Hand-over note after the visit to a film hire firm.

They move cars, small boats and set pieces in front of a screen, and want a six-axis Stewart motion platform: a platform carried on six legs that change length. They and two sister firms would take about twelve machines a year between them.

What they need:
- Payload 1,000 kg, centred on the platform.
- 500 mm of heave. From one working height, 300 mm of surge and sway and 18° of roll, pitch and yaw each way, one at a time.
- Heave speed of at least 300 mm/s anywhere in the travel.
- At its lowest, the mounting face no more than 1.3 m above the floor, for loading.
- Standing level, the machine fits a 2.6 m square, floor leads aside. It weighs no more than 1,200 kg, for their truck and forklift.
- Their set adaptors fit 32 upright M12 studs on a 606 mm circle. They also want six places round the platform's edge to lash dressing to, 100 kg each.
- Supply is one 400 V three-phase, 32 A socket. The load must stay up when the power fails or someone hits a stop. Electrical equipment to EN 60204-1.
- Indoor studios up to 35 °C, with dust. Floors are concrete and may be drilled.
- 10,000 running hours before the main drive parts wear out.

Price: middle of the market. They will pay for reliability, not for show.

Our side: we are a machine shop with a welding bay. Dedicated tooling pays only where well over a hundred alike pieces a year share it. Two fitters and a workshop crane build each machine.

The designer's answer:

**How long the legs must be**

I start with the geometry, because it sets everything else. The floor space lets me put the lower joints in three pairs, 1,052 mm from the middle. The upper pairs sit 850 mm out, turned 60° to the lower ones. Each leg then spans 796 mm sideways, and with a height h between its joints it is √(796² + h²) long.

Heave of 500 mm from the lowest position takes a leg from 1,091 to 1,479 mm, a stroke of 388 mm. Roll asks for more: at 18° an upper joint rises or falls by 850 × sin 18° = 263 mm, and the legs run from 1,116 to 1,535 mm, which is 419 mm. A smaller upper triangle would save stroke, but it would hold a tall set on a shorter lever. I keep 850 mm and take 471 mm between the limit switches, which reaches 20°, and 520 mm between the end buffers.

**Force, speed and the motor**

I estimate the top frame with its ring at 320 kg. The legs lie flattest at the lowest position, at a sine of 746/1,091 = 0.684, so each carries 1,320 × 9.81 / (6 × 0.684) = 3.2 kN.

Hydraulic legs would do this easily, but they bring a power unit, hoses and oil onto a studio floor, and need lock valves to hold the load. A ball screw and servo motor run from the socket, and a brake in the motor holds.

I take a 32 × 10 screw and a 3 kW motor of 9.55 N m. Driven one to one, it gives 5.1 kN and 500 mm/s. The speed is wasted, so a 24 to 36 tooth belt drive trades it: 9.55 × 0.85 × 2π × 100 × 1.5 = 7.6 kN rated, 19.1 kN at peak, and 333 mm/s. The margin over 3.2 kN is for acceleration and for the uneven share when the platform tilts. The 16 N m brake holds 15 kN at the rod without counting friction.

The motor could sit in line with the screw. Even with no coupling, its 206 mm in place of the 60 mm belt drive makes the shortest leg 1,237 mm, and the mounting face then stops at 1,349 mm, above the limit. So I fold the motor back beside the barrel, on the outer side where it can be reached.

**Inside a leg**

Two steep 31305 taper bearings, back to back in the rear cap, take push and pull. The barrel is aluminium tube, 106 mm outside and 90 mm in the bore, held between turned steel caps by eight tie rods. Aluminium lets a magnet on the piston work switches outside. The 60 mm chromed rod runs in a dry PTFE-lined bush.

The rod is round and has no key. Each leg has a cardan at both ends, and with keyed rods six such legs would fight each other as the platform moves. The nut therefore turns slightly with the rod, which changes the length by 10/360 = 0.03 mm a degree, and the controller corrects it.

I choose cardans over ball-ended rod eyes because the upper joint swings to about 25° at 20° of roll, more than a common rod eye allows. Tilting the seats 35° keeps the joints near the middle of their swing. The crosses and needle cups are bought truck-type kits. The yokes are the one place for tooling: 144 round and 144 square ones a year justify investment casting, with only flanges, pilots, bolt holes and the cup bores with their circlip grooves machined.

**The ends of the stroke**

The switches open 27 mm before the rear buffer and 22 mm before the front one. I expect the drive to stop a leg in about 10 mm. If only the brake acts, a loaded leg going down needs about 30 mm and finishes softly on the rear buffer. That buffer is 30 mm of 90 Shore A polyurethane. The front one has less room, round the piston's neck, so it is thinner and harder.

**Base and top frame**

A base stiff enough to stand on three feet would be heavy. Since the floor may be drilled, I lay a 6 mm deck on it, shim it solid and anchor the feet. The thrust reaches the floor through six 88.9 × 5 mm posts. With a leg at its flattest, 19.1 kN puts 13.1 kN down on a post, 64 mm off its middle at the corner block: 13,100 × (64/26,200 + 1/1,318) = 42 MPa. The 30 × 40 mm rails only tie the corners, and two of them carry the motor cables. No cable goes up to the platform.

The top frame is mitred 80 × 80 × 6 mm tube with three solid steel brackets for the legs. Welding would pull a mounting ring out of flat, so the ring is a separate 39 mm piece, ground and bolted to a welded seat. It carries the 32 studs. Six pairs of aluminium discs clamp round the frame tubes as lashing points, without drilling the tubes.

At twelve machines a year most of the rest is sawn, laser-cut, turned or milled.

**Cabinet and stopping**

The cabinet lies flat on the deck inside the triangle, so the machine travels as one piece. I reckon on 670 W of heat inside. With an estimated 0.046 m³/s through the filters, the air warms by 670 / (1,206 × 0.046) = 12 K. Each drive has its own braking resistor in the open air behind the cabinet. A stop first brakes all legs under control; 0.2 s later the torque, the contactors and the brakes' supply drop out. The lockable main switch is in the mains lead, out of the platform's reach.

**Building and servicing it**

The fitters build each leg complete on the bench, bolt it to its pad and prop it. The top frame comes down by crane on all six at once, so the upper yokes have conical pilots that find their seats. A leg comes off again with eight bolts below and four above, once its two motor plugs, its switch plug and their three cable clips are undone. Before that, the top frame must be unloaded and hung from a crane, because five legs cannot hold it. The belt is tensioned by sliding the motor, with the cover shut. For this, and to change a belt, the top frame must also be unloaded and hung from the crane, because the motor's brake holds the leg only through the belt. The ball nut is greased through the rear breather's hole, which lines up at one parked height only. That is awkward, but it saves a hose inside the barrel.

**Check against the brief**

- Payload: met standing level, 3.2 kN against 7.6 kN at the worst height. The leg forces under a tilted, tall load are to be tested.
- Heave: met, 598 mm between the switches.
- Surge and sway of 300 mm: met; in any level direction the legs stay between 1,167 and 1,522 mm, inside the 1,091 to 1,562 mm available.
- Roll, pitch and yaw: met, 20° each, 166 mm above the drawn height.
- Heave speed: met, 387 mm/s at the top, where it is slowest.
- Mounting face: met as drawn, 1,148 mm at the lowest. The screw brakes will lengthen the legs; the limit leaves √(796² + (746 + 152)²) − 1,091 = 109 mm a leg for them, to be checked against the brake chosen.
- Floor space: met, about 2.35 × 2.25 m over the feet, the top frame and the cable loops.
- Mass: met on an estimate of 1,050 kg without the screw brakes, which leaves 150/6 = 25 kg for each; to be weighed.
- Studs: met, 32 upright M12 on a 606 mm circle, standing 76 mm above the mounting face.
- Lashing points: met by calculation. Four screws at 5 kN grip with 20 × 0.15 × 2 = 6 kN against 1 kN.
- Supply: met for a steady full-speed heave, 6 × 3.2 kN × 0.333 m/s / 0.85 = 7.5 kW on about 22 kVA. Hard acceleration, with 18 kW of motors installed, is to be tested.
- Holding the load: missed as long as one snapped belt can drop a leg. With whole belts the motor brakes hold through a power cut or a stop, 15 kN against 3.2 kN standing level. But the belt lies between brake and screw, so a snapped belt would let its leg run down. Before release each screw must get a power-off brake of its own, of 16 × 1.5 = 24 N m to match the motor's, and a sensor that closes it when the belt fails. The brake's place on the screw, its supply, the sensor and the longer leg have to be worked out, and how far a loaded leg drops with its belt cut is to be tested. The model does not yet have these brakes and sensors.
- EN 60204-1: designed for, to be tested.
- 35 °C: about 47 °C inside by estimate; whether the drives give their full current in that air has to be checked against their maker's rating, and then tested.
- Dust: not shown. Filter mats, a lid gasket, rod wipers and sintered breathers are drawn; how soon the mats clog in a studio is to be tested.
- Life: the ball screw's 47.1 kN rating gives (47.1/3.2)³ = 3,200 million turns, against 1,200 million in 10,000 hours at full speed. The taper bearings' 500 million turns at 7.6 kN become 500 × (7.6/3.2)^(10/3) = 8,900 million, if the belt's pull falls with the thrust. Met for screw and bearings under a level load; the cardans' life is to be tested, and belts, bushes and wipers are replaced as they wear.
- Price: not costed.

Weak spots that stay open: at the end of a full-speed hit on the rear buffer, only about 1 mm is left between the rod flange and the tie nuts. Before release the tolerances and the spread in the buffer's hardness must be added up, and the tie nuts made lower if these use up that 1 mm. The front buffer has just 6 mm to give, so its squeeze at full speed must be worked out too. The machine also depends on careful shimming, because the base is not stiff by itself; the set-up instructions must say how the shims are checked.

design.py (build123d, millimetres) builds the pieces and their assembly, and ends with product, the parts list, where each made piece names the folder of its shop programs. Its other words: bodies: what moves as one, the first standing still; joins: how the copies of a body hold; joints: a tree, each at 0 in the pose drawn; flexible: thin and springy; loops: pins that close a linkage; couples: gears, screws, belts and cables; cables: drawn only; order: each copy with the way it comes from, and how far; show: about six seconds of the product at work; beside: lies by the product; carries: the load of its use; yearly: how many are made in a year; spec: the ratings, loads, sizes and flows of such a product; drives: what moves each axis; tools: tool points with their payload. Part 1 of 4:

FILE: design.py
"""Six-axis electric motion base: six folded ball-screw cylinders, with a cardan joint at each end, between a triangular base and a top frame."""
import functools
import math

from build123d import *


LOW = (Align.CENTER, Align.CENTER, Align.MIN)
HIGH = (Align.CENTER, Align.CENTER, Align.MAX)
SIN60, TAN30 = math.sin(math.radians(60)), math.tan(math.radians(30))
EDGE, SMALL_EDGE = 0.8, 0.5  # lead-in and edge break on machined pieces
PITCH = {3: 0.5, 4: 0.7, 5: 0.8, 6: 1, 8: 1.25, 10: 1.5, 12: 1.75, 16: 2}  # ISO coarse threads
CLEAR = {3: 3.4, 4: 4.5, 5: 5.5, 6: 6.6, 8: 9, 10: 11, 12: 13.5, 16: 17.5}  # ISO 273 medium holes

# ---- Skeleton
BASE_CORNERS, TOP_CORNERS = (210, 330, 90), (270, 30, 150)
LOWER_R, LOWER_HALF, LOWER_Z = 1052, 107, 135  # lower crosses: out from the middle, half a pair's spacing, height
UPPER_R, UPPER_HALF, UPPER_Z = 850, 96, 1025  # upper crosses
SEAT_TILT = 35  # of the six pads and the brackets' faces
MOTOR_SWING = 36  # the motors lie outward of the barrels' tops
STROKE_IN = 130  # from the pose drawn down to the rear buffer
OVERRUN_IN, OVERRUN_OUT = 27, 22  # from where each limit switch opens to its buffer
LEG_LENGTH = math.dist((LOWER_R, LOWER_HALF, LOWER_Z), (UPPER_R / 2 + UPPER_HALF * SIN60, UPPER_R * SIN60 - UPPER_HALF / 2, UPPER_Z))

# ---- Base
DECK_T, BASE_SIDE, BASE_END = 6, 706, 1185  # deck; sides and cut corners, from the middle
DECK_HOLE_D, DECK_HOLE_AT = 95, (383, -190)
RAIL_W, RAIL_H, RAIL_WALL, RAIL_R = 30, 40, 4, 6  # EN 10210 tube
RAIL_HALF = (BASE_END - RAIL_W / 2 - (BASE_SIDE - RAIL_W / 2) / 2) / SIN60
END_BAR_HALF = (BASE_SIDE - RAIL_W / 2 - (BASE_END - RAIL_W / 2) / 2) / SIN60
BRACE_W, BRACE_T, BRACE_AT = 50, 4, 520  # the cross member is an angle that roofs the cables
BRACE_HALF = (BASE_SIDE - RAIL_W - BRACE_AT / 2) / SIN60
JUNCTION = (BRACE_AT - (BASE_SIDE - RAIL_W) / 2) / SIN60  # where it meets the rails, from their middles
ENTRY_AT, CABLE_SLOT = 810, (100, 28)  # cable slots in the rails' outer walls
OUTLET_AT = JUNCTION - 32  # and in their inner walls, at the cross member's open side
EXITS = (160, -205)  # where the cables come out from under the cross member
CLIP_AT, CLIP_SCREW_Z = 895, 15
RAIL_CLIP, LEG_CLIP = (25, 20), (20, 18)  # DIN 3016 clips: the bundle, and its axis from the screw
CLIP_W, CLIP_LEGS, CLIP_WALL = 12, 1.6, 2.3
FOOT_L, FOOT_W, FOOT_H, FOOT_T = 256, 75, 50, 8
FOOT_BOLTS, FOOT_BOLT_Z = (-100, -40, 40, 100), 28
JACKS, JACK_L, ANCHORS, FOOT_ROW = (-75, 75), 35, (-25, 25), 45
PAD_D, PAD_T = 146, 12
POST_D, POST_WALL, POST_HOLE, POST_SUNK = 88.9, 5, 89.2, 2  # each post stands in a hole of the deck, and is welded to it from below
BLOCK_SIZE, BLOCK_T = (200, 85), 20  # ties each pair of posts to its end bar

# ---- Cardan joint, 35 x 90 cross kit
EAR_R, EAR_IN, EAR_OUT, THROAT, THROAT_R = 26, 34, 50, 56, 28
EAR_RELIEF = 7  # the bevel inside each ear's tip that lets the cross tip in
SHANK_HALF, FORK_R, NECK_R, FORK_BLEND = 28, 55, 43, 2.5
CUP_D, CUP_PRESS, CUP_END, CUP_L, CUP_FLOOR = 35, 0.05, 45, 17.5, 4
TRUNNION_D, CROSS_NECK_D, CROSS_HUB_D, CROSS_HUB_T = 20, 22, 30, 23
CLIP_T, CLIP_GROOVE_D, CLIP_GROOVE_W = 1.5, 37, 1.6  # DIN 472, 35 x 1.5
ROUND_H, ROUND_D, FLANGE_T, ROUND_PCD = 80, 146, 12, 128
SQUARE_H, SQUARE_SIZE, SQUARE_R, SQUARE_BOLTS = 75, (104, 100), 12, (72, 78)
PILOT_D, ROUND_PILOT_D, PILOT_H, PILOT_PLAY = 50, 54, 3, 0.3

# ---- Leg: heights are along the leg, from the lower cross
COVER_T, HOUSING_H, HOUSING_ROOF, HOUSING_EDGE = 10, 50, 8, 2
HOUSING_R, HOUSING_CORNER, CAVITY_R, CAVITY_END, CAVITY_CORNER = 72, 24, 58.5, 61, 9
HOUSING_Z = SQUARE_H + COVER_T
CAP_Z = HOUSING_Z + HOUSING_H
BELT_PITCH, BELT_TEETH, BELT_W, BELT_BACK, BELT_LAND = 8, 67, 30, 1.55, 0.69  # HTD 536-8M-30
BELT_TOOTH = [(0.96, 3.17), (1.77, 2.61), (2.37, 1.56), (2.9, 0)]
SCREW_TEETH, MOTOR_TEETH = 36, 24
SCREW_PITCH_R, MOTOR_PITCH_R = (n * BELT_PITCH / math.tau for n in (SCREW_TEETH, MOTOR_TEETH))
BELT_SPARE = BELT_PITCH * BELT_TEETH - math.pi * (SCREW_PITCH_R + MOTOR_PITCH_R)
CENTRES = (BELT_SPARE + math.sqrt(BELT_SPARE ** 2 - 8 * (SCREW_PITCH_R - MOTOR_PITCH_R) ** 2)) / 4
BELT_LEAN = math.asin((SCREW_PITCH_R - MOTOR_PITCH_R) / CENTRES)
BELT_RUN = CENTRES * math.cos(BELT_LEAN)
TENSION, SPIGOT_PLAY = 2, 0.2  # the motor slides this far each way
PULLEY_H, PULLEY_RIM, PULLEY_HUB, PULLEY_RECESS, PULLEY_RECESS_D = 38, 2, (45, 10), 11.5, 34  # for a 30 mm belt: 34 between the flanges
PULLEY_TOP = CAP_Z - PULLEY_HUB[1]  # the hub seats on the motor shaft's shoulder, in the plane of the motor's flange
PULLEY_Z = PULLEY_TOP - PULLEY_H
SHAFT_END = CAP_Z - 36  # DIN 748 short shaft end, 22 x 36
KEY_W, KEY_L, KEY_SUNK, KEY_Z = 6, 20, 3.5, SHAFT_END + 12.5  # DIN 6885 A
WASHER_D, WASHER_T = 32, 3
MOTOR_FRAME, MOTOR_FLANGE, MOTOR_BODY, MOTOR_DIAGONAL, MOTOR_L = 130, 12, 118, 128, 200
MOTOR_SPIGOT, MOTOR_RECESS, MOTOR_PCD, MOTOR_SHAFT, MOTOR_COLLAR = 110, 90, 145, 22, 28  # 130 mm servo flange
ROTOR_D, ROTOR_Z, BRAKE_D, BRAKE_Z, ENCODER_D, ENCODER_TOP = 66, (38, 128), 96, (136, 172), 58, 198  # inside the motor
MOTOR_BOLT_PITCH = MOTOR_PCD / math.sqrt(2)
NUT_BAR_W, NUT_BAR_T = 13, 10  # under the motor, so that the belt is tensioned from outside
PLUG_X, PLUG_Y, PLUG_D, PLUG_L, PLUG_SEAT = 76, 17, 26, 52, 18
BRANCH_Y, BRANCH_D, BRANCH_L = 12, 9, 22  # the feedback plug's boot has a second outlet, for the limit switches' lead
SOCKET_Z = {"power": 150, "feedback": 178}  # on the motor, from its flange
WALL_MIDDLE = (HOUSING_R + CAVITY_R) / 2
COVER_ROW = [(-WALL_MIDDLE * math.cos(math.radians(25)), WALL_MIDDLE * math.sin(math.radians(25))), *[(x, WALL_MIDDLE) for x in (10, 90, 170)]]
COVER_SCREWS = [*[(x, side * y) for side in (-1, 1) for x, y in COVER_ROW], (CENTRES + (HOUSING_R + CAVITY_END) / 2, 0)]
COVER_DOWELS, DOWEL_D, DOWEL_PRESS, DOWEL_PLAY = [(50, WALL_MIDDLE), (130, -WALL_MIDDLE)], 6, 0.03, 0.04
LEG_CLIP_SCREW = (CENTRES + HOUSING_R, LEG_CLIP[1], HOUSING_H / 2)  # takes the cables' pull off the motor's plugs
LEAD_CLIP, LEAD_CLIP_TAP = (4, 9), 10  # two clips hold that lead to the housing's side
LEAD_CLIP_SCREWS = [(x, HOUSING_R, HOUSING_H / 2) for x in (110, 180)]
CAP_PILOT_D, CAP_SCREW_PCD = 70, 92
REAR_CAP_D, REAR_CAP_H, REAR_SPIGOT = 140, 30, 42
BARREL_D, BARREL_BORE, BARREL_L = 106, 90, 712
BARREL_Z = CAP_Z + REAR_CAP_H
FRONT_Z = BARREL_Z + BARREL_L
SPIGOT_D, SEAL_GROOVE_D, SEAL_GROOVE_W, SEAL_INSET = 89.9, 85, 4, 7  # O-ring 85 x 3
LOCATOR_INSET, LOCATOR_SEAT, BONDED_SEAL = (32, 22), 50.5, (10.7, 16, 1.5)  # the screws that clock the barrel on its caps, on sealing washers
TIE_PCD, TIE_D, TIE_COUNT, TIE_DEPTH, TIE_THREAD = 120, 9, 8, 18, 24
TIE_NUT_D, TIE_NUT_H, TIE_NUT_KEY, TIE_NUT_SOCKET, TIE_NUT_EDGE = 28, 24, 14, 9, 2
FRONT_CAP_D, FRONT_CAP_H, FRONT_SPIGOT, GLAND_H = 150, 30, 32, 25
GLAND_Z = FRONT_Z + FRONT_CAP_H
TIE_L = GLAND_Z + GLAND_H + 13 - (BARREL_Z - TIE_DEPTH)
# Two 31305 steep taper bearings, back to back on a shoulder of the rear cap: 500 million turns at the rated thrust
BEARING_BORE, BEARING_D, BEARING_T, BEARING_CONE, BEARING_CUP = 25, 62, 18.25, 17, 13
BEARING_SHOULDER_D, BEARING_SHOULDER_T = 50, 6
SLEEVE_D, SLEEVE_L = 30, 17  # IR 25 x 30 x 17
LOCK_NUT_D, LOCK_NUT_H, LOCK_NUT_PITCH = 38, 10, 1.5  # sets the bearings' preload
SLEEVE_Z = PULLEY_TOP + 0.5 + LOCK_NUT_H
BEARING_SEATS = [SLEEVE_Z + SLEEVE_L + BEARING_T + rise for rise in (0, BEARING_SHOULDER_T)]
SHOULDER_Z = BEARING_SEATS[1] + BEARING_T
BEARING_COVER_D, BEARING_COVER_T, SCREW_WAY = 68, 10, 34  # shuts the bearings in and carries the rear buffer
SHAFT_SEAL_D, SHAFT_SEAL_H, SHAFT_SEAL_SEAT, SEAL_PRESS = 65, 10, 11, 0.2  # DIN 3760
NIPPLE_Z, NIPPLE_TAP, GREASE_WAY = 14.5, 8, 5  # under the rear cap: grease goes in behind the seal and out through both bearings
SCREW_D, LEAD, SCREW_TOP, SCREW_END_D, TIP_L = 32, 10, 865, 20, 25
NUT_D, NUT_L, NUT_FLANGE_D, NUT_FLANGE_T, NUT_FLATS, NUT_PCD = 50, 90, 80, 12, 62, 65  # DIN 69051 nut, 32 x 10
NUT_HOLES, NUT_GREASE = (0, 45, 135, 180, 225, 315), 157.5
# Polyurethane buffers, each for a leg at full speed. The rear one is 90 Shore A; the front one has less room, round the piston's neck, and is harder
BUFFER_D, BUFFER_BORE, BUFFER_T = 78, 42, 30
FRONT_BUFFER_D, FRONT_BUFFER_BORE, FRONT_BUFFER_T, FRONT_BUFFER_SHORE_D = 86, 68, 20, 60
STRIKER_D, STRIKER_T = 86, 6  # a flat ring under the ball nut, which meets the whole face of the rear buffer
PISTON_D, PISTON_BODY, PISTON_NECK, PISTON_L = 88.6, 50, 64, 107  # the neck runs into the front cap
PISTON_VENTS, PISTON_VENT_D = [(0, -36), (0, 36)], 6  # let the air through, beside the nut's flats
PISTON_Z = BARREL_Z + REAR_SPIGOT + BUFFER_T + STROKE_IN + STRIKER_T + NUT_FLANGE_T
STROKE_OUT = FRONT_Z - FRONT_SPIGOT - FRONT_BUFFER_T - PISTON_BODY - PISTON_Z
GUIDE_ROOT, GUIDE_W, GUIDE_T, GUIDES = 86.8, 15, 1.5, (4, 31)
MAGNET_ROOT, MAGNET_W, MAGNET_AT = 82, 6, 22
SWITCH_REACH = 4  # a limit switch opens this far before the magnet is under its middle
SWITCHES = [PISTON_Z + MAGNET_AT + MAGNET_W / 2 + travel for travel in (OVERRUN_IN - STROKE_IN - SWITCH_REACH, STROKE_OUT - OVERRUN_OUT + SWITCH_REACH)]
# Two breathers under the barrel. The rear one plugs the grease port, which the ball nut's nipple faces when the leg is parked as drawn
BREATHERS, BREATHER_D, BREATHER_SEAT = (PISTON_Z - NUT_FLANGE_T / 2 - BARREL_Z, BARREL_L - FRONT_SPIGOT - FRONT_BUFFER_T - 12), 12, 52
SWITCH_SIZE, SWITCH_SEAT, SWITCH_SCREWS = (6, 10, 32), 52.5, (-11, 11)
SWITCH_BOX, SWITCH_BOX_Z, SWITCH_SOCKET, SWITCH_PLUG = (14, 24, 32), 255, (8, 9), (11, 32)  # joins both switches to one M8 socket, behind the motor
LEAD_GROOVE_W, LEAD_GROOVE_Y, LEAD_GROOVE_FLOOR = 3, 9, 49  # the upper switch's lead is pressed into it
LEAD_GROOVE = (SWITCH_BOX_Z + SWITCH_BOX[2] / 2 + 10, SWITCHES[1] - SWITCH_SIZE[2] / 2 - 10)
ROD_D, ROD_BORE, ROD_THREAD, ROD_PITCH, ROD_FOOT, ROD_HEAD, ROD_EDGE = 60, 40, 52, 2, 26, 25, 1.2
ROD_FIT, ROD_CHROME = 0.04, 0.02  # the rod is f7 over its hard chrome, as the ISO 3547 bush asks
ROD_GROUND = ROD_D - ROD_FIT - 2 * ROD_CHROME
ROD_FLANGE_D, ROD_FLANGE_T, ROD_HUB_D, ROD_HUB_H = 156, 16, 72, 14
ROD_FLANGE_Z = LEG_LENGTH - ROUND_H - ROD_FLANGE_T - ROD_HUB_H
ROD_Z = PISTON_Z + PISTON_L - ROD_FOOT
ROD_L = ROD_FLANGE_Z + ROD_HEAD - ROD_Z
PISTON_SET_Z, FLANGE_SET_Z = PISTON_L - 11, 8.5  # set screws
BUSH_D, BUSH_L, BUSH_PRESS, BUSH_PLAY = 65, 30, 0.05, 0.06  # ISO 3547 wrapped bush, PTFE-lined, in the gland
GLAND_PILOT_D, GLAND_PILOT_H, ROD_WAY = 78, 15, 61.5
WIPER_D, WIPER_SEAT, WIPER_LIP_D, WIPER_H = 68, 5, 65.5, 8  # ISO 6195 A groove for a 60 rod, with its retaining lip

# Turned pieces: z of the lower face, then (diameter, up to z) outside and inside
REAR_CAP = (-4, [(CAP_PILOT_D - 0.06, 0), (REAR_CAP_D, REAR_CAP_H), (SPIGOT_D, REAR_CAP_H + REAR_SPIGOT)],
            [(SHAFT_SEAL_D, SHAFT_SEAL_SEAT), (BEARING_D, BEARING_SEATS[0] - CAP_Z), (BEARING_SHOULDER_D, BEARING_SEATS[1] - CAP_Z),
             (BEARING_D, REAR_CAP_H + REAR_SPIGOT - BEARING_COVER_T), (BEARING_COVER_D, REAR_CAP_H + REAR_SPIGOT)])
BEARING_COVER = (0, [(BEARING_COVER_D + 0.07, BEARING_COVER_T)], [(SCREW_WAY, BEARING_COVER_T)])
BUFFER = (0, [(BUFFER_D, BUFFER_T)], [(BUFFER_BORE, BUFFER_T)])
FRONT_BUFFER = (0, [(FRONT_BUFFER_D, FRONT_BUFFER_T)], [(FRONT_BUFFER_BORE, FRONT_BUFFER_T)])
SLEEVE = (0, [(SLEEVE_D, SLEEVE_L)], [(BEARING_BORE, SLEEVE_L)])
BARREL = (0, [(BARREL_D, BARREL_L)], [(BARREL_BORE, BARREL_L)])
FRONT_CAP = (-FRONT_SPIGOT, [(SPIGOT_D, 0), (FRONT_CAP_D, FRONT_CAP_H - 5), (FRONT_CAP_D - 12, FRONT_CAP_H)], [(PISTON_NECK + 2, FRONT_CAP_H - GLAND_PILOT_H - 1), (GLAND_PILOT_D, FRONT_CAP_H)])
GLAND = (-GLAND_PILOT_H, [(GLAND_PILOT_D - 0.08, 0), (FRONT_CAP_D, GLAND_H)], [(BUSH_D, BUSH_L - GLAND_PILOT_H), (ROD_WAY, GLAND_H - WIPER_H + WIPER_SEAT / 2), (WIPER_LIP_D, GLAND_H)])
TIE_NUT = (0, [(TIE_NUT_D, TIE_NUT_H)], [])
PISTON = (0, [(PISTON_D, PISTON_BODY), (PISTON_NECK, PISTON_L)], [(NUT_D + 0.06, PISTON_L - ROD_FOOT - 5), (ROD_THREAD, PISTON_L)])
TIP_BUSH = (0, [(ROD_BORE - 0.5, TIP_L + 0.2)], [(SCREW_END_D + 0.05, TIP_L + 0.2)])
ROD = (0, [(ROD_THREAD, ROD_FOOT), (ROD_GROUND, ROD_L - ROD_HEAD), (ROD_THREAD, ROD_L)], [(ROD_BORE, ROD_L)])
ROD_FLANGE = (0, [(ROD_HUB_D, ROD_HUB_H), (ROD_FLANGE_D, ROD_HUB_H + ROD_FLANGE_T)], [(ROD_THREAD, ROD_HEAD + 1), (ROUND_PILOT_D, ROD_HUB_H + ROD_FLANGE_T)])
# Grooves: (diameter of the floor, from z, width)
REAR_CAP_GROOVE = (SEAL_GROOVE_D, REAR_CAP_H + SEAL_INSET - SEAL_GROOVE_W / 2, SEAL_GROOVE_W)
WIPER_GROOVE = (WIPER_D, GLAND_H - WIPER_H, WIPER_SEAT)
FRONT_CAP_GROOVE = (SEAL_GROOVE_D, -SEAL_INSET - SEAL_GROOVE_W / 2, SEAL_GROOVE_W)
PISTON_GROOVES = [*[(GUIDE_ROOT, z, GUIDE_W) for z in GUIDES], (MAGNET_ROOT, MAGNET_AT, MAGNET_W)]
PISTON_RELIEF = (ROD_THREAD + 0.4, PISTON_L - ROD_FOOT - 7, 5)
ROD_RELIEFS = [(ROD_THREAD - 3, ROD_FOOT - 5, 5), (ROD_THREAD - 3, ROD_L - ROD_HEAD, 5)]

# ---- Top frame
TOP_Z, TUBE, TUBE_WALL, TUBE_R = 1148, 80, 6, 9  # EN 10210 tube
TOP_END, TOP_SIDE = 935, 612  # outer faces, from the middle
SIDE_HALF = (TOP_END - TUBE / 2 - (TOP_SIDE - TUBE / 2) / 2) / SIN60
CORNER_HALF = (TOP_SIDE - TUBE / 2 - (TOP_END - TUBE / 2) / 2) / SIN60
BEARER_AT = 330  # three tubes under the ring
BEARER_HALF = (TOP_SIDE - TUBE - BEARER_AT / 2) / SIN60
BRACKET_W, BRACKET_DEPTH, BRACKET_H = 196, 120, 92
BRACKET_FACE = (UPPER_HALF - SQUARE_H * math.sin(math.radians(SEAT_TILT)), UPPER_Z + SQUARE_H * math.cos(math.radians(SEAT_TILT)) - TOP_Z)
DISC_D, DISC_T, DISC_BEVEL, DISC_OUT, DISC_ALONG = 300, 25, 18, 538, 400
DISC_SLOT_W, DISC_SLOT_L, DISC_SLOT_PITCH, DISC_SCREW_PITCH, DISC_SINK, DISC_SINK_D = 12, 26, 32, (64, 132), 13, 20
SEAT_D, SEAT_BORE, SEAT_T = 790, 540, 25
RING_D, RING_BORE, RING_T, RING_EDGE = 750, 550, 39, 1.5
RING_BOLT_PCD, STUD_PCD, RING_COUNT, RING_TURN = 704, 606, 32, 3
STUD_L, STUD_DEPTH = 100, 24
RING_Z = TOP_Z + TUBE + SEAT_T

# ---- Cabinet: x along its front from the left end, y to the back
CABINET_L, CABINET_W, CABINET_H, SHEET, BEND_R = 980, 600, 250, 1.5, 1.5
CABINET_CORNER, CABINET_TURN = (148, -429), -30  # its front right corner on the deck
RIM_Z, LIP, LID_H, LID_INSET = 232, 28, 14, 6
GASKET_W, GASKET_T, GASKET_INSET = 8, 6, 3  # the lid's rim sinks 2 into its middle
VENT_SIZE, VENT_AT, VENT_PITCH = (170, 10), (610, 483), 33  # three slots in the lid, over the drives
MAT_SIZE = (200, 106, 8)  # under them
LID_SCREWS = [(x, y) for y, inset in ((18, 60), (CABINET_W - 18, 200)) for x in (inset, CABINET_L / 2, CABINET_L - inset)]
PULL_SIZE, PULL_AT, PULL_PITCH, PULL_FOOT = (92, 20, 9), (CABINET_L / 2, 70), 72, 2  # the lid's low handle
CABINET_BOLTS = [(x, y) for x in (45, CABINET_L - 80) for y in (80, CABINET_W - 50)]
GLAND_PLATE, GLAND_PLATE_T, GLAND_PLATE_Y, GLAND_PLATE_Z = (256, 146), 2, (150, 450), 115  # two, screwed over the windows in the right end
GLAND_PLATE_SCREWS = [(78 * i, 62 * j) for i in (-1.5, -0.5, 0.5, 1.5) for j in (-1, 0, 1) if j or abs(i) > 1]
WINDOW, WINDOW_R, TAPPING_PILOT = (216, 106), 3, 3.2
GRILLE, GRILLE_CUT, GRILLE_T, GRILLE_Z, GRILLE_SLATS = 204, 177, 8, 116, 15
INLET_X, INLET_Y, OUTLETS_X = 855, 300, (215, 655)  # a second fan in the left end and two outlets in the back wall: 670 W warm the air by 12 K
CONTROL_Z, CONTROL_HOLE, RED_X, GREEN_X, STOP_X = 128, 22.3, 442, 501, 580  # IEC 60947 22 mm holes
PAIR_Y = [108, 144, 180, 216, 380, 416]  # glands of the six motors
POWER_GLAND_Z, FEEDBACK_GLAND_Z = 84, 120
MAINS_GLAND, LEAD_GLANDS = (66, 84), {"pendant": (66, 124), "stop": (96, 152), "host": (240, 150)}
GLANDS = {16: [*[(y, FEEDBACK_GLAND_Z) for y in PAIR_Y], *LEAD_GLANDS.values()], 20: [(y, POWER_GLAND_Z) for y in PAIR_Y], 25: [MAINS_GLAND]}
# A braking resistor for each drive stands in the open air behind the cabinet, with a gland in the back wall
RESISTOR_SIZE, RESISTOR_Y, RESISTOR_GLAND_Z = (75, 300, 120), 855, 210
RESISTOR_X, RESISTOR_GLANDS_X = ([sum(OUTLETS_X) / 2 + pitch * (k - 2.5) for k in range(6)] for pitch in (90, 35))
# All that follows is inside the cabinet
PLATE_BOX, PLATE_T, PLATE_Z = (60, 65, 830, 568), 3, 10
PLATE_TOP = PLATE_Z + PLATE_T
PLATE_SCREWS = [(x, y) for x, column in ((72, (80, 262, 556)), (445, (80, 352)), (818, (80, 352, 556))) for y in column]
DRIVE_SIZE, DRIVE_Y = (90, 160, 180), 468
DRIVE_X = [180 + 105 * k for k in range(6)]
DUCT_SIZE, DUCT_AT, DUCT_SCREWS = (620, 80, 60), (460, 300), (-280, 0, 280)
DIN_L, DIN_AT, DIN_SCREWS = 700, (410, 170), (-325, 0, 325)  # EN 60715 rail, 35 x 7.5
DIN_UNITS = {**dict.fromkeys(("Breaker", "Supply breaker", "Drive breaker"), (54, 85, 72)), "Contactor": (45, 80, 92), "Terminal block": (72, 60, 50),
             "Power supply": (60, 124, 116), "Circuit protector": (45, 90, 80), "Safety relay": (23, 100, 114), "Controller": (90, 110, 74)}
DIN_X = {"Breaker": [723], "Supply breaker": [666], "Contactor": [613, 565], "Terminal block": [504], "Drive breaker": [324, 381, 438],
         "Power supply": [262], "Circuit protector": [207], "Safety relay": [171], "Controller": [112]}
FILTER_SIZE, FILTER_AT = (50, 130, 60), (790, 175)
BOARD_SIZE, BOARD_AT, BOARD_HOLES, BOARD_T, BOARD_LIFT = (180, 70), (97, 440), (170, 60), 1.6, 12
CHANNEL_PITCH, TERMINAL_ROW = 26, 24
EARTHS = {"shell": (912, 515), "plate": (345, 95), "deck": (330, 35), "lid": (400, 70)}  # an M5 stud or screw of its own for each
DECK_WINDOW = (EARTHS["deck"][0] + 30, EARTHS["deck"][1]), (90, 24)  # in the floor, round the deck's earth
LUG_REACH, LUG_W, LUG_T, LUG_D = 18.25, 9.5, 1.7, 5.5
# On their leads, outside the platform's reach
MAIN_SWITCH, STATION, BOX_GLAND = (160, 100, 95), (110, 68, 53), 22


def polar(r, across, angle, z=0):
    """The point r out in the direction angle, and across to the left of it."""
    return Vector(r, across, z).rotate(Axis.Z, angle)


def circle_of(pcd, count, start=0):
    return [tuple(polar(pcd / 2, 0, start + 360 * k / count))[:2] for k in range(count)]


def corners_of(pitch, centre=(0, 0)):
    return [(centre[0] + i * pitch[0] / 2, centre[1] + j * pitch[1] / 2) for i, j in ((1, 1), (-1, 1), (-1, -1), (1, -1))]


def on(points, z=0):
    return [(x, y, z) for x, y in points]


def ends_of(centre, size, tab=10):
    return [(centre[0], centre[1] + side * (size[1] / 2 + tab)) for side in (-1, 1)]


ROUND_BOLTS = circle_of(ROUND_PCD, 8, 22.5)
TIES = circle_of(TIE_PCD, TIE_COUNT, 22.5)
CAP_SCREWS = circle_of(CAP_SCREW_PCD, 6, 30)
MOTOR_BOLTS = corners_of((MOTOR_BOLT_PITCH, MOTOR_BOLT_PITCH))
NUT_SCREWS = [tuple(polar(NUT_PCD / 2, 0, a))[:2] for a in NUT_HOLES]
RING_BOLTS = circle_of(RING_BOLT_PCD, RING_COUNT, 180 / RING_COUNT)
STUDS = circle_of(STUD_PCD, RING_COUNT)
DISC_SCREWS = corners_of(DISC_SCREW_PITCH, (0, DISC_OUT - TOP_SIDE + TUBE / 2))  # two on each side of the tube
NUT_BAR_HOLES = [(side * MOTOR_BOLT_PITCH / 2, 0) for side in (-1, 1)]


def contour(piece, edge=EDGE):
    """The half section (r, z) of a turned piece, counter-clockwise, with its outer corners broken."""
    start, outside, inside = piece
    def stairs(steps):
        return [(d / 2, z) for (d, top), bottom in zip(steps, [start, *(z for _, z in steps)]) for z in (bottom, top)]
    points = stairs(outside) + stairs(inside or [(0, outside[-1][1])])[::-1]
    result = []
    for before, here, after in zip(points[-1:] + points, points, points[1:] + points[:1]):
        back, ahead = Vector(before) - Vector(here), Vector(after) - Vector(here)
        size = min(edge, back.length / 2.5, ahead.length / 2.5)
        broken = here[0] > 0 and back.cross(ahead).Z < 0
        result += [tuple(Vector(here) + way.normalized() * size)[:2] for way in (back, ahead)] if broken else [here]
    return result


def half_section(points):
    with BuildSketch(Plane.XZ) as sketch:
        Polygon(*points, align=None)
    return sketch.sketch


def groove_section(groove, reach=6):
    """Reach is outward from the floor; it is negative in a bore."""
    d, z, width = groove
    return half_section([(d / 2, z), (d / 2 + reach, z), (d / 2 + reach, z + width), (d / 2, z + width)])


def tapped(d, depth):
    """A blind tapped hole, down from z = 0, with the tap drill's run-on and point."""
    core, deep = (d - PITCH[d]) / 2, depth + 2 * PITCH[d]
    with BuildPart() as hole:
        revolve(half_section([(0, 0), (0, -deep - core * math.tan(math.radians(20))), (core, -deep), (core, -depth), (d / 2, -depth), (d / 2, 0)]), Axis.Z)
    return hole.part


def threads(d, points, z0, z1, male=False, pitch=None):
    return [{"male": male, "d": d, "pitch": pitch or PITCH[d], "from": [x, y, z0], "to": [x, y, z1]} for x, y in points]


def mitred(width, height, wall, radius, half):
    """A rectangular tube or bar along x, cut at 30 degrees at both ends; its long side is toward -y."""
    with BuildPart() as tube:
        with BuildSketch(Plane.YZ):
            if wall:
                RectangleRounded(width, height, radius)
                RectangleRounded(width - 2 * wall, height - 2 * wall, radius - wall, mode=Mode.SUBTRACT)
            else:
                Rectangle(width, height)
        extrude(amount=half + width, both=True)
        with BuildSketch():
            Polygon((-half - width * TAN30, -width), (half + width * TAN30, -width), (half - width * TAN30, width), (-half + width * TAN30, width), align=None)
        extrude(amount=height, both=True, mode=Mode.INTERSECT)
    return tube.part


# ---------------------------------------------------------------- base
DECK_CORNER = (BASE_SIDE - BASE_END / 2) / SIN60
DECK_OUTLINE = [tuple(polar(BASE_END, side * DECK_CORNER, a))[:2] for a in BASE_CORNERS for side in (-1, 1)]
CABINET = Pos(*CABINET_CORNER, DECK_T) * Rot(0, 0, CABINET_TURN) * Pos(-CABINET_L, 0, 0)
RESISTOR_SCREWS = [p for x in RESISTOR_X for p in ends_of((x, RESISTOR_Y), RESISTOR_SIZE)]
DECK_TAPS = [tuple((CABINET * Pos(x, y)).position)[:2] for x, y in [*CABINET_BOLTS, EARTHS["deck"], *RESISTOR_SCREWS]]
SLOT_R = 6
# Slots in the rails: (x, wall: -1 outer and 1 inner)
FRONT_SLOTS, RIGHT_SLOTS = [(-ENTRY_AT, -1), (ENTRY_AT, -1), (OUTLET_AT, 1)], [(ENTRY_AT, -1), (-OUTLET_AT, 1)]
FRONT_CLIPS, RIGHT_CLIPS = (-CLIP_AT, CLIP_AT), (CLIP_AT,)


def make_deck():
    with BuildPart() as deck:
        with BuildSketch():
            Polygon(*DECK_OUTLINE, align=None)
            with Locations(DECK_HOLE_AT):
                Circle(DECK_HOLE_D / 2, mode=Mode.SUBTRACT)
            with Locations(*POST_HOLES):
                Circle(POST_HOLE / 2, mode=Mode.SUBTRACT)
        extrude(amount=DECK_T)
        with Locations(*DECK_TAPS):
            Hole(5 / 2)  # M5 for the cabinet, the earth and the resistors
    return deck.part


def slotted_rail(slots, clips):
    with BuildPart() as rail:
        add(mitred(RAIL_W, RAIL_H, RAIL_WALL, RAIL_R, RAIL_HALF))
        for x, wall in slots:
            with BuildSketch(Plane.XZ):
                with Locations((x, 0)):
                    RectangleRounded(*CABLE_SLOT, SLOT_R)
            extrude(amount=-wall * RAIL_W, mode=Mode.SUBTRACT)
        for x in clips:
            with BuildSketch(Plane.XZ):
                with Locations((x, CLIP_SCREW_Z - DECK_T - RAIL_H / 2)):
                    Circle(5 / 2)  # M5 for a cable clip
            extrude(amount=RAIL_W, mode=Mode.SUBTRACT)
    return rail.part


def make_front_rail():
    return slotted_rail(FRONT_SLOTS, FRONT_CLIPS)


def make_right_rail():
    return slotted_rail(RIGHT_SLOTS, RIGHT_CLIPS)


def make_left_rail():
    return mitred(RAIL_W, RAIL_H, RAIL_WALL, RAIL_R, RAIL_HALF)


BRACE_HEEL = BRACE_HALF - BRACE_W / 2 * TAN30


def make_cross_member():
    """Its heel lies on the x axis; the leg along y is the roof, and the one along z stands on the deck."""
    with BuildPart() as member:
        with BuildSketch(Plane.YZ):  # angle 50 x 40 x 4
            Rectangle(BRACE_W, BRACE_T, align=Align.MIN)
            Rectangle(BRACE_T, RAIL_H, align=Align.MIN)
        extrude(amount=BRACE_HALF + BRACE_W, both=True)
        with BuildSketch():
            Polygon((-BRACE_HEEL, 0), (BRACE_HEEL, 0), (BRACE_HEEL + BRACE_W * TAN30, BRACE_W), (-BRACE_HEEL - BRACE_W * TAN30, BRACE_W), align=None)
        extrude(amount=RAIL_H, mode=Mode.INTERSECT)
    return member.part


END_BAR_HOLES, END_BAR_TAP = [(x, -RAIL_W / 2, FOOT_BOLT_Z - DECK_T - RAIL_H / 2) for x in FOOT_BOLTS], 16


def make_end_bar():
    with BuildPart() as bar:
        add(mitred(RAIL_W, RAIL_H, 0, 0, END_BAR_HALF))
        with Locations(*[Location(p, (90, 0, 0)) for p in END_BAR_HOLES]):
            add(tapped(10, END_BAR_TAP), mode=Mode.SUBTRACT)
    return bar.part


def make_foot():
    with BuildPart() as foot:
        with BuildSketch(Plane.YZ):  # angle 75 x 50 x 8
            Rectangle(FOOT_W, FOOT_T, align=Align.MIN)
            Rectangle(FOOT_T, FOOT_H, align=Align.MIN)
        extrude(amount=FOOT_L / 2, both=True)
        with Locations(*[Location((x, 0, FOOT_BOLT_Z), (90, 0, 0)) for x in FOOT_BOLTS]):
            Hole(CLEAR[10] / 2)
        with Locations(*[(x, FOOT_ROW) for x in JACKS]):
            Hole(16 / 2)  # M16 levelling screws: they lift the empty machine, 1.6 kN each, while it is shimmed, and are then backed off
        with Locations(*[(x, FOOT_ROW) for x in ANCHORS]):
            Hole(CLEAR[16] / 2)  # M16 floor anchors
    return foot.part


POST_H = LOWER_Z - (ROUND_H + PAD_T) * math.cos(math.radians(SEAT_TILT)) - DECK_T + POST_SUNK


def make_post():
    with BuildPart() as post:
        Cylinder(POST_D / 2, POST_H + POST_D, align=LOW)
        Hole(POST_D / 2 - POST_WALL)
        split(bisect_by=Plane(Location((0, 0, POST_H), (0, SEAT_TILT, 0))), keep=Keep.BOTTOM)
    return post.part


def make_corner_block():
    """Its straight edge, y = 0, lies against the end bar."""
    post = (facing(LEGS[0].corner, BASE_END - RAIL_W, 0).inverse() * LEGS[0].post).position
    with BuildPart() as block:
        with BuildSketch():
            Rectangle(*BLOCK_SIZE, align=(Align.CENTER, Align.MIN))
            with Locations((post.X, post.Y), (-post.X, post.Y)):
                Circle(POST_HOLE / 2, mode=Mode.SUBTRACT)
        extrude(amount=BLOCK_T)
    return block.part


def make_pad():
    with BuildPart() as pad:
        Cylinder(PAD_D / 2, PAD_T, align=HIGH)
        Hole(ROUND_PILOT_D / 2)
        chamfer(pad.edges().filter_by(GeomType.CIRCLE).group_by(Axis.Z)[-1].sort_by(SortBy.RADIUS)[0], EDGE)
        with Locations(*ROUND_BOLTS):
            Hole(10 / 2)
    return pad.part


# ---------------------------------------------------------------- cardan joint
@functools.cache
def fork(height):
    """Two ears on the x axis and their bridge, down to a flange whose face lies height below the cross."""
    foot = -height + FLANGE_T / 2
    with BuildPart() as body:
        with BuildSketch(Plane.XZ):
            with BuildLine():
                top = EAR_R + 4
                ball = CenterArc((0, 0), FORK_R, 0, math.degrees(math.asin(top / FORK_R)))
                Polyline(ball @ 1, (0, top), (0, foot), (NECK_R, foot), (NECK_R, -THROAT - 6))
                Spline((NECK_R, -THROAT - 6), (FORK_R - 4, -THROAT + 18), (FORK_R, 0), tangents=((0, 1), (0, 1)))
            make_face()
        revolve(axis=Axis.Z)
        with BuildSketch(Plane.YZ):
            with Locations((0, -height - FLANGE_T)):
                Circle(SHANK_HALF + 0.5)
            Circle(EAR_R)
            make_hull()
        extrude(amount=FORK_R + 5, both=True, mode=Mode.INTERSECT)
        with BuildSketch(Plane.XZ):
            with Locations((0, -THROAT)):
                RectangleRounded(2 * EAR_IN, 3 * THROAT, THROAT_R, align=(Align.CENTER, Align.MIN))
            with Locations((0, EAR_R - EAR_RELIEF)):
                Trapezoid(2 * (EAR_IN + 2 * EAR_RELIEF), 2 * EAR_RELIEF, 45, rotation=180, align=(Align.CENTER, Align.MAX))
        extrude(amount=FORK_R, both=True, mode=Mode.SUBTRACT)
        Box(2 * EAR_OUT, 4 * FORK_R, 4 * height, mode=Mode.INTERSECT)
    return body.part


def cup_seats():
    """What is bored out of a fork: the cups' bore, its lead-ins and the circlips' grooves."""
    r, groove = CUP_D / 2, CLIP_GROOVE_D / 2
    half = [(r, CUP_END), (groove, CUP_END), (groove, CUP_END + CLIP_GROOVE_W), (r, CUP_END + CLIP_GROOVE_W), (r, EAR_OUT - EDGE), (r + EDGE, EAR_OUT), (r + EDGE, FORK_R), (0, FORK_R)]
    with BuildPart() as seats:
        with BuildSketch():
            Polygon(*[(-x, y) for y, x in half[::-1]], *[(x, y) for y, x in half], align=None)
        revolve(axis=Axis.X)
    return seats.part


ROUND_FLANGE, SQUARE_FLANGE = Circle(ROUND_D / 2), RectangleRounded(*SQUARE_SIZE, SQUARE_R)


def yoke_body(flange, height):
    with BuildPart() as body:
        with BuildSketch(Plane.XY.offset(-height)):
            add(flange)
        extrude(amount=FLANGE_T)
        add(fork(height))
        fillet(body.faces().filter_by(Plane.XY).filter_by_position(Axis.Z, FLANGE_T - height - 0.1, FLANGE_T - height + 0.1)[0].inner_wires().edges(), FORK_BLEND)
    return body.part


def make_round_yoke():
    with BuildPart() as yoke:
        add(yoke_body(ROUND_FLANGE, ROUND_H))
        with Locations((0, 0, -ROUND_H)):
            Cylinder((ROUND_PILOT_D - PILOT_PLAY) / 2, PILOT_H, align=HIGH)
        chamfer(yoke.faces().sort_by(Axis.Z)[0].edges(), EDGE)
        add(cup_seats(), mode=Mode.SUBTRACT)
        with Locations(*ROUND_BOLTS):
            Hole(CLEAR[10] / 2)
    return yoke.part


def make_square_yoke():
    with BuildPart() as yoke:
        add(yoke_body(SQUARE_FLANGE, SQUARE_H))
        with Locations((0, 0, -SQUARE_H)):  # a conical pilot, so that the top frame can be lowered on all six at once
            Cone((PILOT_D - PILOT_PLAY) / 2 - PILOT_H, (PILOT_D - PILOT_PLAY) / 2, PILOT_H, align=HIGH)
        add(cup_seats(), mode=Mode.SUBTRACT)
        with Locations(*corners_of(SQUARE_BOLTS)):
            Hole(CLEAR[10] / 2)
    return yoke.part


def make_cross():
    with BuildPart() as cross:
        Cylinder(CROSS_HUB_D / 2, CROSS_HUB_T)
        fillet(cross.edges().filter_by(GeomType.CIRCLE), 0.4)
        for turn in ((0, 90, 0), (90, 0, 0)):
            Cylinder(CROSS_NECK_D / 2, 2 * (CUP_END - CUP_L) - 5, rotation=turn)
            Cylinder((TRUNNION_D - 0.04) / 2, 2 * (CUP_END - CUP_FLOOR) - 0.06, rotation=turn)
        chamfer([e for axis in (Axis.X, Axis.Y) for k in (0, -1) for e in cross.faces().sort_by(axis)[k].edges()], 1.5)
    return cross.part


def make_needle_cup():
    with BuildPart() as cup:
        Cylinder((CUP_D + CUP_PRESS) / 2, CUP_L, align=HIGH)
        chamfer(cup.edges().filter_by(GeomType.CIRCLE), EDGE)
        with Locations((0, 0, -CUP_FLOOR)):
            Cylinder(TRUNNION_D / 2, CUP_L, align=HIGH, mode=Mode.SUBTRACT)  # inside the needles
    return cup.part


def make_circlip():
    with BuildPart() as clip:
        with BuildSketch():
            Circle(CLIP_GROOVE_D / 2)
            with Locations((0, -0.7)):
                Circle(CLIP_GROOVE_D / 2 - 2.8, mode=Mode.SUBTRACT)
            with Locations((-5.5, -14.6), (5.5, -14.6)):
                Circle(2.8)
                Circle(1.25, mode=Mode.SUBTRACT)
            Rectangle(6, CLIP_GROOVE_D, align=(Align.CENTER, Align.MAX), mode=Mode.SUBTRACT)
        extrude(amount=CLIP_T)
    return clip.part


# ---------------------------------------------------------------- belt drive
def housing_outline(radius, end, corner):
    with BuildSketch() as outline:
        Rectangle(CENTRES + end, 2 * radius, align=(Align.MIN, Align.CENTER))
        fillet(outline.vertices().group_by(Axis.X)[-1], corner)
        Circle(radius)
    return outline.sketch


COVER_TAP, DOWEL_DEPTH = 14, 9
COVER_YOKE_SCREWS = corners_of(SQUARE_BOLTS[::-1])


def make_housing_cover():
    with BuildPart() as cover:
        extrude(housing_outline(HOUSING_R, HOUSING_R, HOUSING_CORNER), amount=COVER_T)
        with Locations(Rot(180, 0, 0)):
            CounterSinkHole(PILOT_D / 2 - PILOT_H, PILOT_D / 2, counter_sink_angle=90)
        with Locations(*COVER_YOKE_SCREWS):
            Hole(10 / 2)
        with Locations(*COVER_SCREWS):
            Hole(CLEAR[6] / 2)
        with Locations(*COVER_DOWELS):
            Hole((DOWEL_D + DOWEL_PLAY) / 2)
    return cover.part


SINK_D = 18  # ISO 10642 M8


def make_belt_housing():
    with BuildPart() as housing:
        extrude(housing_outline(HOUSING_R, HOUSING_R, HOUSING_CORNER), amount=HOUSING_H)
        chamfer(housing.faces().sort_by(Axis.Z)[-1].edges(), HOUSING_EDGE)
        extrude(housing_outline(CAVITY_R, CAVITY_END, CAVITY_CORNER), amount=HOUSING_H - HOUSING_ROOF, mode=Mode.SUBTRACT)
        with Locations((0, 0, HOUSING_H)):
            CounterSinkHole(CAP_PILOT_D / 2, CAP_PILOT_D / 2 + EDGE, counter_sink_angle=90)
        with BuildSketch(Plane.XY.offset(HOUSING_H)):
            with Locations((CENTRES, 0)):
                SlotCenterToCenter(2 * TENSION, MOTOR_SPIGOT + SPIGOT_PLAY)
                with Locations(*MOTOR_BOLTS):
                    SlotCenterToCenter(2 * TENSION, CLEAR[8])
        extrude(amount=-HOUSING_ROOF, mode=Mode.SUBTRACT)
        with Locations(*[Location((x, y, HOUSING_H - HOUSING_ROOF), (180, 0, 0)) for x, y in CAP_SCREWS]):
            CounterSinkHole(CLEAR[8] / 2, SINK_D / 2, HOUSING_ROOF, counter_sink_angle=90)
        with Locations(*[Location((x, y, 0), (180, 0, 0)) for x, y in COVER_SCREWS]):
            add(tapped(6, COVER_TAP), mode=Mode.SUBTRACT)
        with Locations(*COVER_DOWELS):
            Cylinder((DOWEL_D - DOWEL_PRESS) / 2, DOWEL_DEPTH, align=LOW, mode=Mode.SUBTRACT)
        with Locations(Location(LEG_CLIP_SCREW, (0, 90, 0))):
            Hole(5 / 2, HOUSING_R - CAVITY_END + 1)
        with Locations(*[Location(p, (-90, 0, 0)) for p in LEAD_CLIP_SCREWS]):
            add(tapped(3, LEAD_CLIP_TAP), mode=Mode.SUBTRACT)
    return housing.part


def make_nut_bar():
    with BuildPart() as bar:
        with BuildSketch():
            SlotCenterToCenter(MOTOR_BOLT_PITCH, NUT_BAR_W)
        extrude(amount=NUT_BAR_T)
        with Locations(*NUT_BAR_HOLES):
            Hole(8 / 2)
    return bar.part


def toothed_pulley(teeth, bore, flanged):
    tip = teeth * BELT_PITCH / math.tau - BELT_LAND
    with BuildPart() as pulley:
        with BuildSketch():
            Circle(tip)
            with PolarLocations(tip - 0.5, teeth):
                Circle(3, mode=Mode.SUBTRACT)  # HTD 8M groove
        extrude(amount=PULLEY_H)
        if flanged:
            with Locations((0, 0, 0), (0, 0, PULLEY_H - PULLEY_RIM)):
                Cylinder(tip + 3, PULLEY_RIM, align=LOW)
            with Locations((0, 0, PULLEY_H)):
                Cylinder(PULLEY_HUB[0] / 2, PULLEY_HUB[1], align=LOW)
        with Locations(Rot(180, 0, 0)):
            CounterBoreHole(bore / 2, PULLEY_RECESS_D / 2, PULLEY_RECESS)
        Box(bore / 2 + KEY_W - KEY_SUNK + 0.3, KEY_W, PULLEY_H + PULLEY_HUB[1], align=(Align.MIN, Align.CENTER, Align.MIN), mode=Mode.SUBTRACT)
    return pulley.part


def make_screw_pulley():
    return toothed_pulley(SCREW_TEETH, SCREW_END_D, False)


def make_motor_pulley():
    return toothed_pulley(MOTOR_TEETH, MOTOR_SHAFT, True)


def belt_point(s, h):
    """The point s along the belt, clockwise from the top of the screw's pulley, and h outside the pitch line."""
    wrap, out = MOTOR_PITCH_R * (math.pi - 2 * BELT_LEAN), (math.sin(BELT_LEAN), math.cos(BELT_LEAN))
    if s < BELT_RUN:
        return (SCREW_PITCH_R + h) * out[0] + s * out[1], (SCREW_PITCH_R + h) * out[1] - s * out[0]
    if s < BELT_RUN + wrap:
        turn = math.pi / 2 - BELT_LEAN - (s - BELT_RUN) / MOTOR_PITCH_R
        return CENTRES + (MOTOR_PITCH_R + h) * math.cos(turn), (MOTOR_PITCH_R + h) * math.sin(turn)
    if s < 2 * BELT_RUN + wrap:
        x, y = belt_point(2 * BELT_RUN + wrap - s - 1e-9, h)
        return x, -y
    turn = BELT_LEAN - math.pi / 2 - (s - 2 * BELT_RUN - wrap) / SCREW_PITCH_R
    return (SCREW_PITCH_R + h) * math.cos(turn), (SCREW_PITCH_R + h) * math.sin(turn)


def make_belt():
    tooth = [(-u, depth) for u, depth in BELT_TOOTH[::-1]] + BELT_TOOTH
    start, end = belt_point(0, BELT_BACK), belt_point(BELT_RUN, BELT_BACK)
    with BuildPart() as belt:
        with BuildSketch():
            with BuildLine():
                Line(start, end)
                ThreePointArc(end, (CENTRES + MOTOR_PITCH_R + BELT_BACK, 0), (end[0], -end[1]))
                Line((end[0], -end[1]), (start[0], -start[1]))
                ThreePointArc((start[0], -start[1]), (-SCREW_PITCH_R - BELT_BACK, 0), start)
            make_face()
            Polygon(*[belt_point((k + 0.5) * BELT_PITCH + u, -BELT_LAND - depth) for k in range(BELT_TEETH) for u, depth in tooth][::-1], align=None, mode=Mode.SUBTRACT)
        extrude(amount=BELT_W / 2, both=True)
    return belt.part


def key_shape(shaft):
    """A parallel key in its place on a shaft along z, toward +x."""
    with BuildPart() as key:
        with BuildSketch(Plane.YZ.offset(shaft / 2 - KEY_SUNK)):
            SlotOverall(KEY_L, KEY_W, rotation=90)
        extrude(amount=KEY_W)
    return key.part


def make_key():
    return key_shape(2 * KEY_SUNK)


def make_end_washer():
    return flat_washer(CLEAR[8], WASHER_D, WASHER_T)


def motor_section(flats, diagonal):
    with BuildSketch() as section:
        Rectangle(flats, flats)
        Rectangle(diagonal, diagonal, rotation=45, mode=Mode.INTERSECT)
        fillet(section.vertices(), 5)
    return section.sketch


def make_motor_case():
    with BuildPart() as case:
        with BuildSketch():
            RectangleRounded(MOTOR_FRAME, MOTOR_FRAME, 12)
            with Locations(*MOTOR_BOLTS):
                Circle(CLEAR[8] / 2, mode=Mode.SUBTRACT)
        extrude(amount=MOTOR_FLANGE)
        Cylinder(MOTOR_SPIGOT / 2, 3.5, align=HIGH)
        extrude(motor_section(MOTOR_BODY, MOTOR_DIAGONAL), amount=MOTOR_L)
        with Locations((0, 0, 1)):
            Cylinder(MOTOR_RECESS / 2, MOTOR_FLANGE, align=HIGH, mode=Mode.SUBTRACT)
        with BuildSketch(Plane.XY.offset(MOTOR_FLANGE)):  # the front end shield
            add(motor_section(MOTOR_BODY + 6, MOTOR_DIAGONAL + 1))
        extrude(amount=22)
        with BuildSketch(Plane.XY.offset(MOTOR_FLANGE + 22)):  # flutes along the stator's corners
            with PolarLocations(MOTOR_DIAGONAL / 2, 4, 45):
                with Locations((0, -10), (0, 10)):
                    Rectangle(6, 5)
        extrude(amount=MOTOR_L, mode=Mode.SUBTRACT)
        revolve(half_section(contour((-4, [(MOTOR_COLLAR + 0.06, ROTOR_Z[0] - 2), (ROTOR_D + 1.4, ROTOR_Z[1] + 2), (MOTOR_COLLAR + 0.06, BRAKE_Z[0]), (BRAKE_D, MOTOR_L)], []), 0.1)), Axis.Z, mode=Mode.SUBTRACT)
    return case.part

def on_motor_shaft(d, span):
    with BuildPart() as ring:
        with Locations((0, 0, span[0])):
            Cylinder(d / 2, span[1] - span[0], align=LOW)
        Hole((MOTOR_SHAFT + 0.1) / 2)
    return ring.part


def make_motor_brake():
    return on_motor_shaft(BRAKE_D - 0.4, BRAKE_Z)


def make_motor_encoder():
    return on_motor_shaft(ENCODER_D, (BRAKE_Z[1], ENCODER_TOP))


def make_motor_rotor():
    steps = [(MOTOR_SHAFT, 0), (MOTOR_COLLAR, ROTOR_Z[0]), (ROTOR_D, ROTOR_Z[1]), (MOTOR_COLLAR, BRAKE_Z[0] - 1), (MOTOR_SHAFT, ENCODER_TOP - 2)]
    with BuildPart() as rotor:
        revolve(half_section(contour((SHAFT_END - CAP_Z, steps, []), 0.5)), Axis.Z)
        with Locations((0, 0, KEY_Z - CAP_Z)):
            add(key_shape(MOTOR_SHAFT), mode=Mode.SUBTRACT)
        with Locations(Location((0, 0, SHAFT_END - CAP_Z), (180, 0, 0))):
            add(tapped(8, 17), mode=Mode.SUBTRACT)
    return rotor.part


def make_encoder_cover():
    with BuildPart() as cover:
        extrude(motor_section(MOTOR_BODY - 8, MOTOR_BODY - 4), amount=6)
        fillet(cover.faces().sort_by(Axis.Z)[-1].edges(), 2)
    return cover.part


def make_motor_socket():
    """An M23 angle socket: its foot lies on x = 0, and its thread points to -z."""
    reach = PLUG_X - MOTOR_BODY / 2
    with BuildPart() as socket:
        Box(3, PLUG_D, PLUG_D, align=(Align.MIN, Align.CENTER, Align.CENTER))
        Cylinder(10, reach, rotation=(0, 90, 0), align=LOW)
        with Locations((reach, 0, 12)):
            Cylinder(23 / 2, 40, align=HIGH)
        fillet(socket.edges().filter_by(GeomType.CIRCLE).sort_by(Axis.Z)[-1], 1)
    return socket.part


def make_motor_plug():
    with BuildPart() as plug:
        revolve(half_section(contour((-PLUG_L, [(17, 12 - PLUG_L), (PLUG_D - 4, -20), (PLUG_D + 1, 0)], []))), Axis.Z)
        Cylinder(23 / 2, 10, align=HIGH, mode=Mode.SUBTRACT)
    return plug.part


def make_feedback_plug():
    with BuildPart() as plug:
        add(make_motor_plug())
        with BuildSketch(Plane.XY.offset(-PLUG_L)):
            SlotCenterPoint((0, BRANCH_Y / 2), (0, BRANCH_Y), BRANCH_D)
        extrude(amount=BRANCH_L)
    return plug.part


# ---------------------------------------------------------------- cylinder
CAP_TAP, NUT_TAP, TIE_TAP = 20, 20, TIE_DEPTH + 3


def make_rear_cap():
    with BuildPart() as cap:
        revolve(half_section(contour(REAR_CAP)), Axis.Z)
        revolve(groove_section(REAR_CAP_GROOVE), Axis.Z, mode=Mode.SUBTRACT)
        with Locations(*on(TIES, REAR_CAP_H)):
            add(tapped(10, TIE_TAP), mode=Mode.SUBTRACT)
        with Locations(*[Location((x, y, 0), (180, 0, 0)) for x, y in CAP_SCREWS]):
            add(tapped(8, CAP_TAP), mode=Mode.SUBTRACT)
        with Locations(Location((0, 0, REAR_CAP_H + LOCATOR_INSET[0]), (90, 0, 0))):
            Hole(10 / 2)
        with Locations(Location((-REAR_CAP_D / 2, 0, NIPPLE_Z), (0, -90, 0))):
            CounterBoreHole(GREASE_WAY / 2, 6 / 2, NIPPLE_TAP, REAR_CAP_D / 2)
    return cap.part


BEARING_RACE = [(22.1, 0), (29.2, BEARING_CUP)]  # the outer ring's cone


def make_bearing_cup():
    with BuildPart() as cup:
        revolve(half_section([BEARING_RACE[0], (BEARING_D / 2 - 1, 0), (BEARING_D / 2, 1), (BEARING_D / 2, BEARING_CUP), BEARING_RACE[1]]), Axis.Z)
    return cup.part


def make_bearing_cone():
    (r0, z0), (r1, z1) = BEARING_RACE
    race = lambda z: (r0 + (r1 - r0) * z / z1 - 0.03, z)
    small = BEARING_T - BEARING_CONE
    with BuildPart() as cone:  # the rollers and cage are drawn as their envelope
        revolve(half_section([(BEARING_BORE / 2, small), (16.5, small), (16.5, 4), race(2), race(12.3), (22.9, 15.5), (22.9, BEARING_T), (BEARING_BORE / 2 + 1, BEARING_T), (BEARING_BORE / 2, BEARING_T - 1)]), Axis.Z)
    return cone.part


def make_bearing_cover():
    with BuildPart() as cover:
        revolve(half_section(contour(BEARING_COVER)), Axis.Z)
    return cover.part


GREASE_NIPPLE_D = 6  # thread, major diameter
GREASE_NIPPLE_DEEP = 5.5  # length of the thread
GREASE_NIPPLE_AF = 7  # hexagon, across flats
GREASE_NIPPLE_BODY = 3  # height of the hexagon
GREASE_NIPPLE_ANGLE = 0  # the head's lean from the thread's axis
GREASE_NIPPLE_Z = 3  # height at which the head's axis leaves the thread's
GREASE_NIPPLE_OUT = 0  # along the head's axis to its foot
GREASE_NIPPLE_HEAD = 6.5  # diameter of the head's bead, which the coupler grips


def make_grease_nipple_nipple():
    lean = math.radians(GREASE_NIPPLE_ANGLE)
    along = (math.sin(lean), 0, math.cos(lean))
    with BuildPart() as nipple:
        Cylinder(GREASE_NIPPLE_D / 2, GREASE_NIPPLE_DEEP, align=(Align.CENTER, Align.CENTER, Align.MAX))
        chamfer(nipple.edges().group_by(Axis.Z)[0], 0.6)
        with BuildSketch():
            RegularPolygon(GREASE_NIPPLE_AF / 2, 6, major_radius=False, rotation=30)  # a flat faces +x
        extrude(amount=GREASE_NIPPLE_BODY)
        with BuildSketch(Plane(origin=(0, 0, GREASE_NIPPLE_Z), x_dir=(along[2], 0, -along[0]), z_dir=(0, -1, 0))):  # half the head
            f = GREASE_NIPPLE_OUT
            Polygon((0, 0), (3, 0), (3, f), (2.45, f + 1.4), (2.45, f + 2.8), (GREASE_NIPPLE_HEAD / 2, f + 3.8), (GREASE_NIPPLE_HEAD / 2, f + 4.9), (1.6, f + 7.5), (0, f + 7.5), align=None)
        revolve(axis=Axis((0, 0, GREASE_NIPPLE_Z), along))
        with Locations(Plane(origin=(0, 0, GREASE_NIPPLE_Z), x_dir=(along[2], 0, -along[0]), z_dir=along).offset(GREASE_NIPPLE_OUT + 7.5)):
            Cylinder(1, 1, mode=Mode.SUBTRACT)
            with Locations((0, 0, -0.9)):
                Sphere(0.9)  # the ball that closes it
        with Locations((0, 0, -GREASE_NIPPLE_DEEP)):
            Cylinder(1.25, GREASE_NIPPLE_DEEP + GREASE_NIPPLE_Z, align=(Align.CENTER, Align.CENTER, Align.MIN), mode=Mode.SUBTRACT)
    return nipple.part


def make_nut_nipple():
    with BuildPart() as nipple:  # DIN 3405 A, M6: a funnel for a pointed nozzle
        Cylinder(6 / 2, 5.5, align=HIGH)
        extrude(hexagon(7), amount=3)
        with Locations((0, 0, 3)):
            CounterSinkHole(2 / 2, 5 / 2, counter_sink_angle=120)
    return nipple.part


def make_seal_sleeve():
    with BuildPart() as sleeve:
        revolve(half_section(contour(SLEEVE, SMALL_EDGE)), Axis.Z)
    return sleeve.part


def make_lock_nut():
    with BuildPart() as nut:
        Cylinder(LOCK_NUT_D / 2, LOCK_NUT_H, align=LOW)
        chamfer(nut.edges().filter_by(GeomType.CIRCLE), 1)
        Hole(BEARING_BORE / 2)
        with PolarLocations(LOCK_NUT_D / 2, 4):
            Box(4, 5, 3 * LOCK_NUT_H, mode=Mode.SUBTRACT)
    return nut.part


def make_shaft_seal():
    r, big, height = SLEEVE_D / 2, (SHAFT_SEAL_D + SEAL_PRESS) / 2, SHAFT_SEAL_H
    with BuildPart() as seal:
        revolve(half_section([(r + 1.5, 0), (big, 0), (big, height), (big - 1.5, height), (big - 1.5, 2), (r + 2.2, 2), (r + 1.6, height), (r, height), (r, height - 1.5)]), Axis.Z)
    return seal.part


def make_wiper():
    """Its foot snaps into the gland's groove, behind the lip."""
    r, big = ROD_GROUND / 2, (WIPER_D + SEAL_PRESS) / 2
    with BuildPart() as wiper:
        revolve(half_section([(r + 0.8, 0), (big, 0), (big, WIPER_SEAT), (WIPER_LIP_D / 2 - 0.2, WIPER_SEAT), (r + 1, WIPER_H), (r, WIPER_H), (r, WIPER_H - 1), (r + 0.8, WIPER_SEAT)]), Axis.Z)
    return wiper.part


def make_o_ring():
    with BuildPart() as ring:
        Torus((SEAL_GROOVE_D + 3) / 2, 1.5)
    return ring.part


def make_buffer():
    with BuildPart() as buffer:
        revolve(half_section(contour(BUFFER)), Axis.Z)
    return buffer.part


def make_front_buffer():
    with BuildPart() as buffer:
        revolve(half_section(contour(FRONT_BUFFER)), Axis.Z)
    return buffer.part
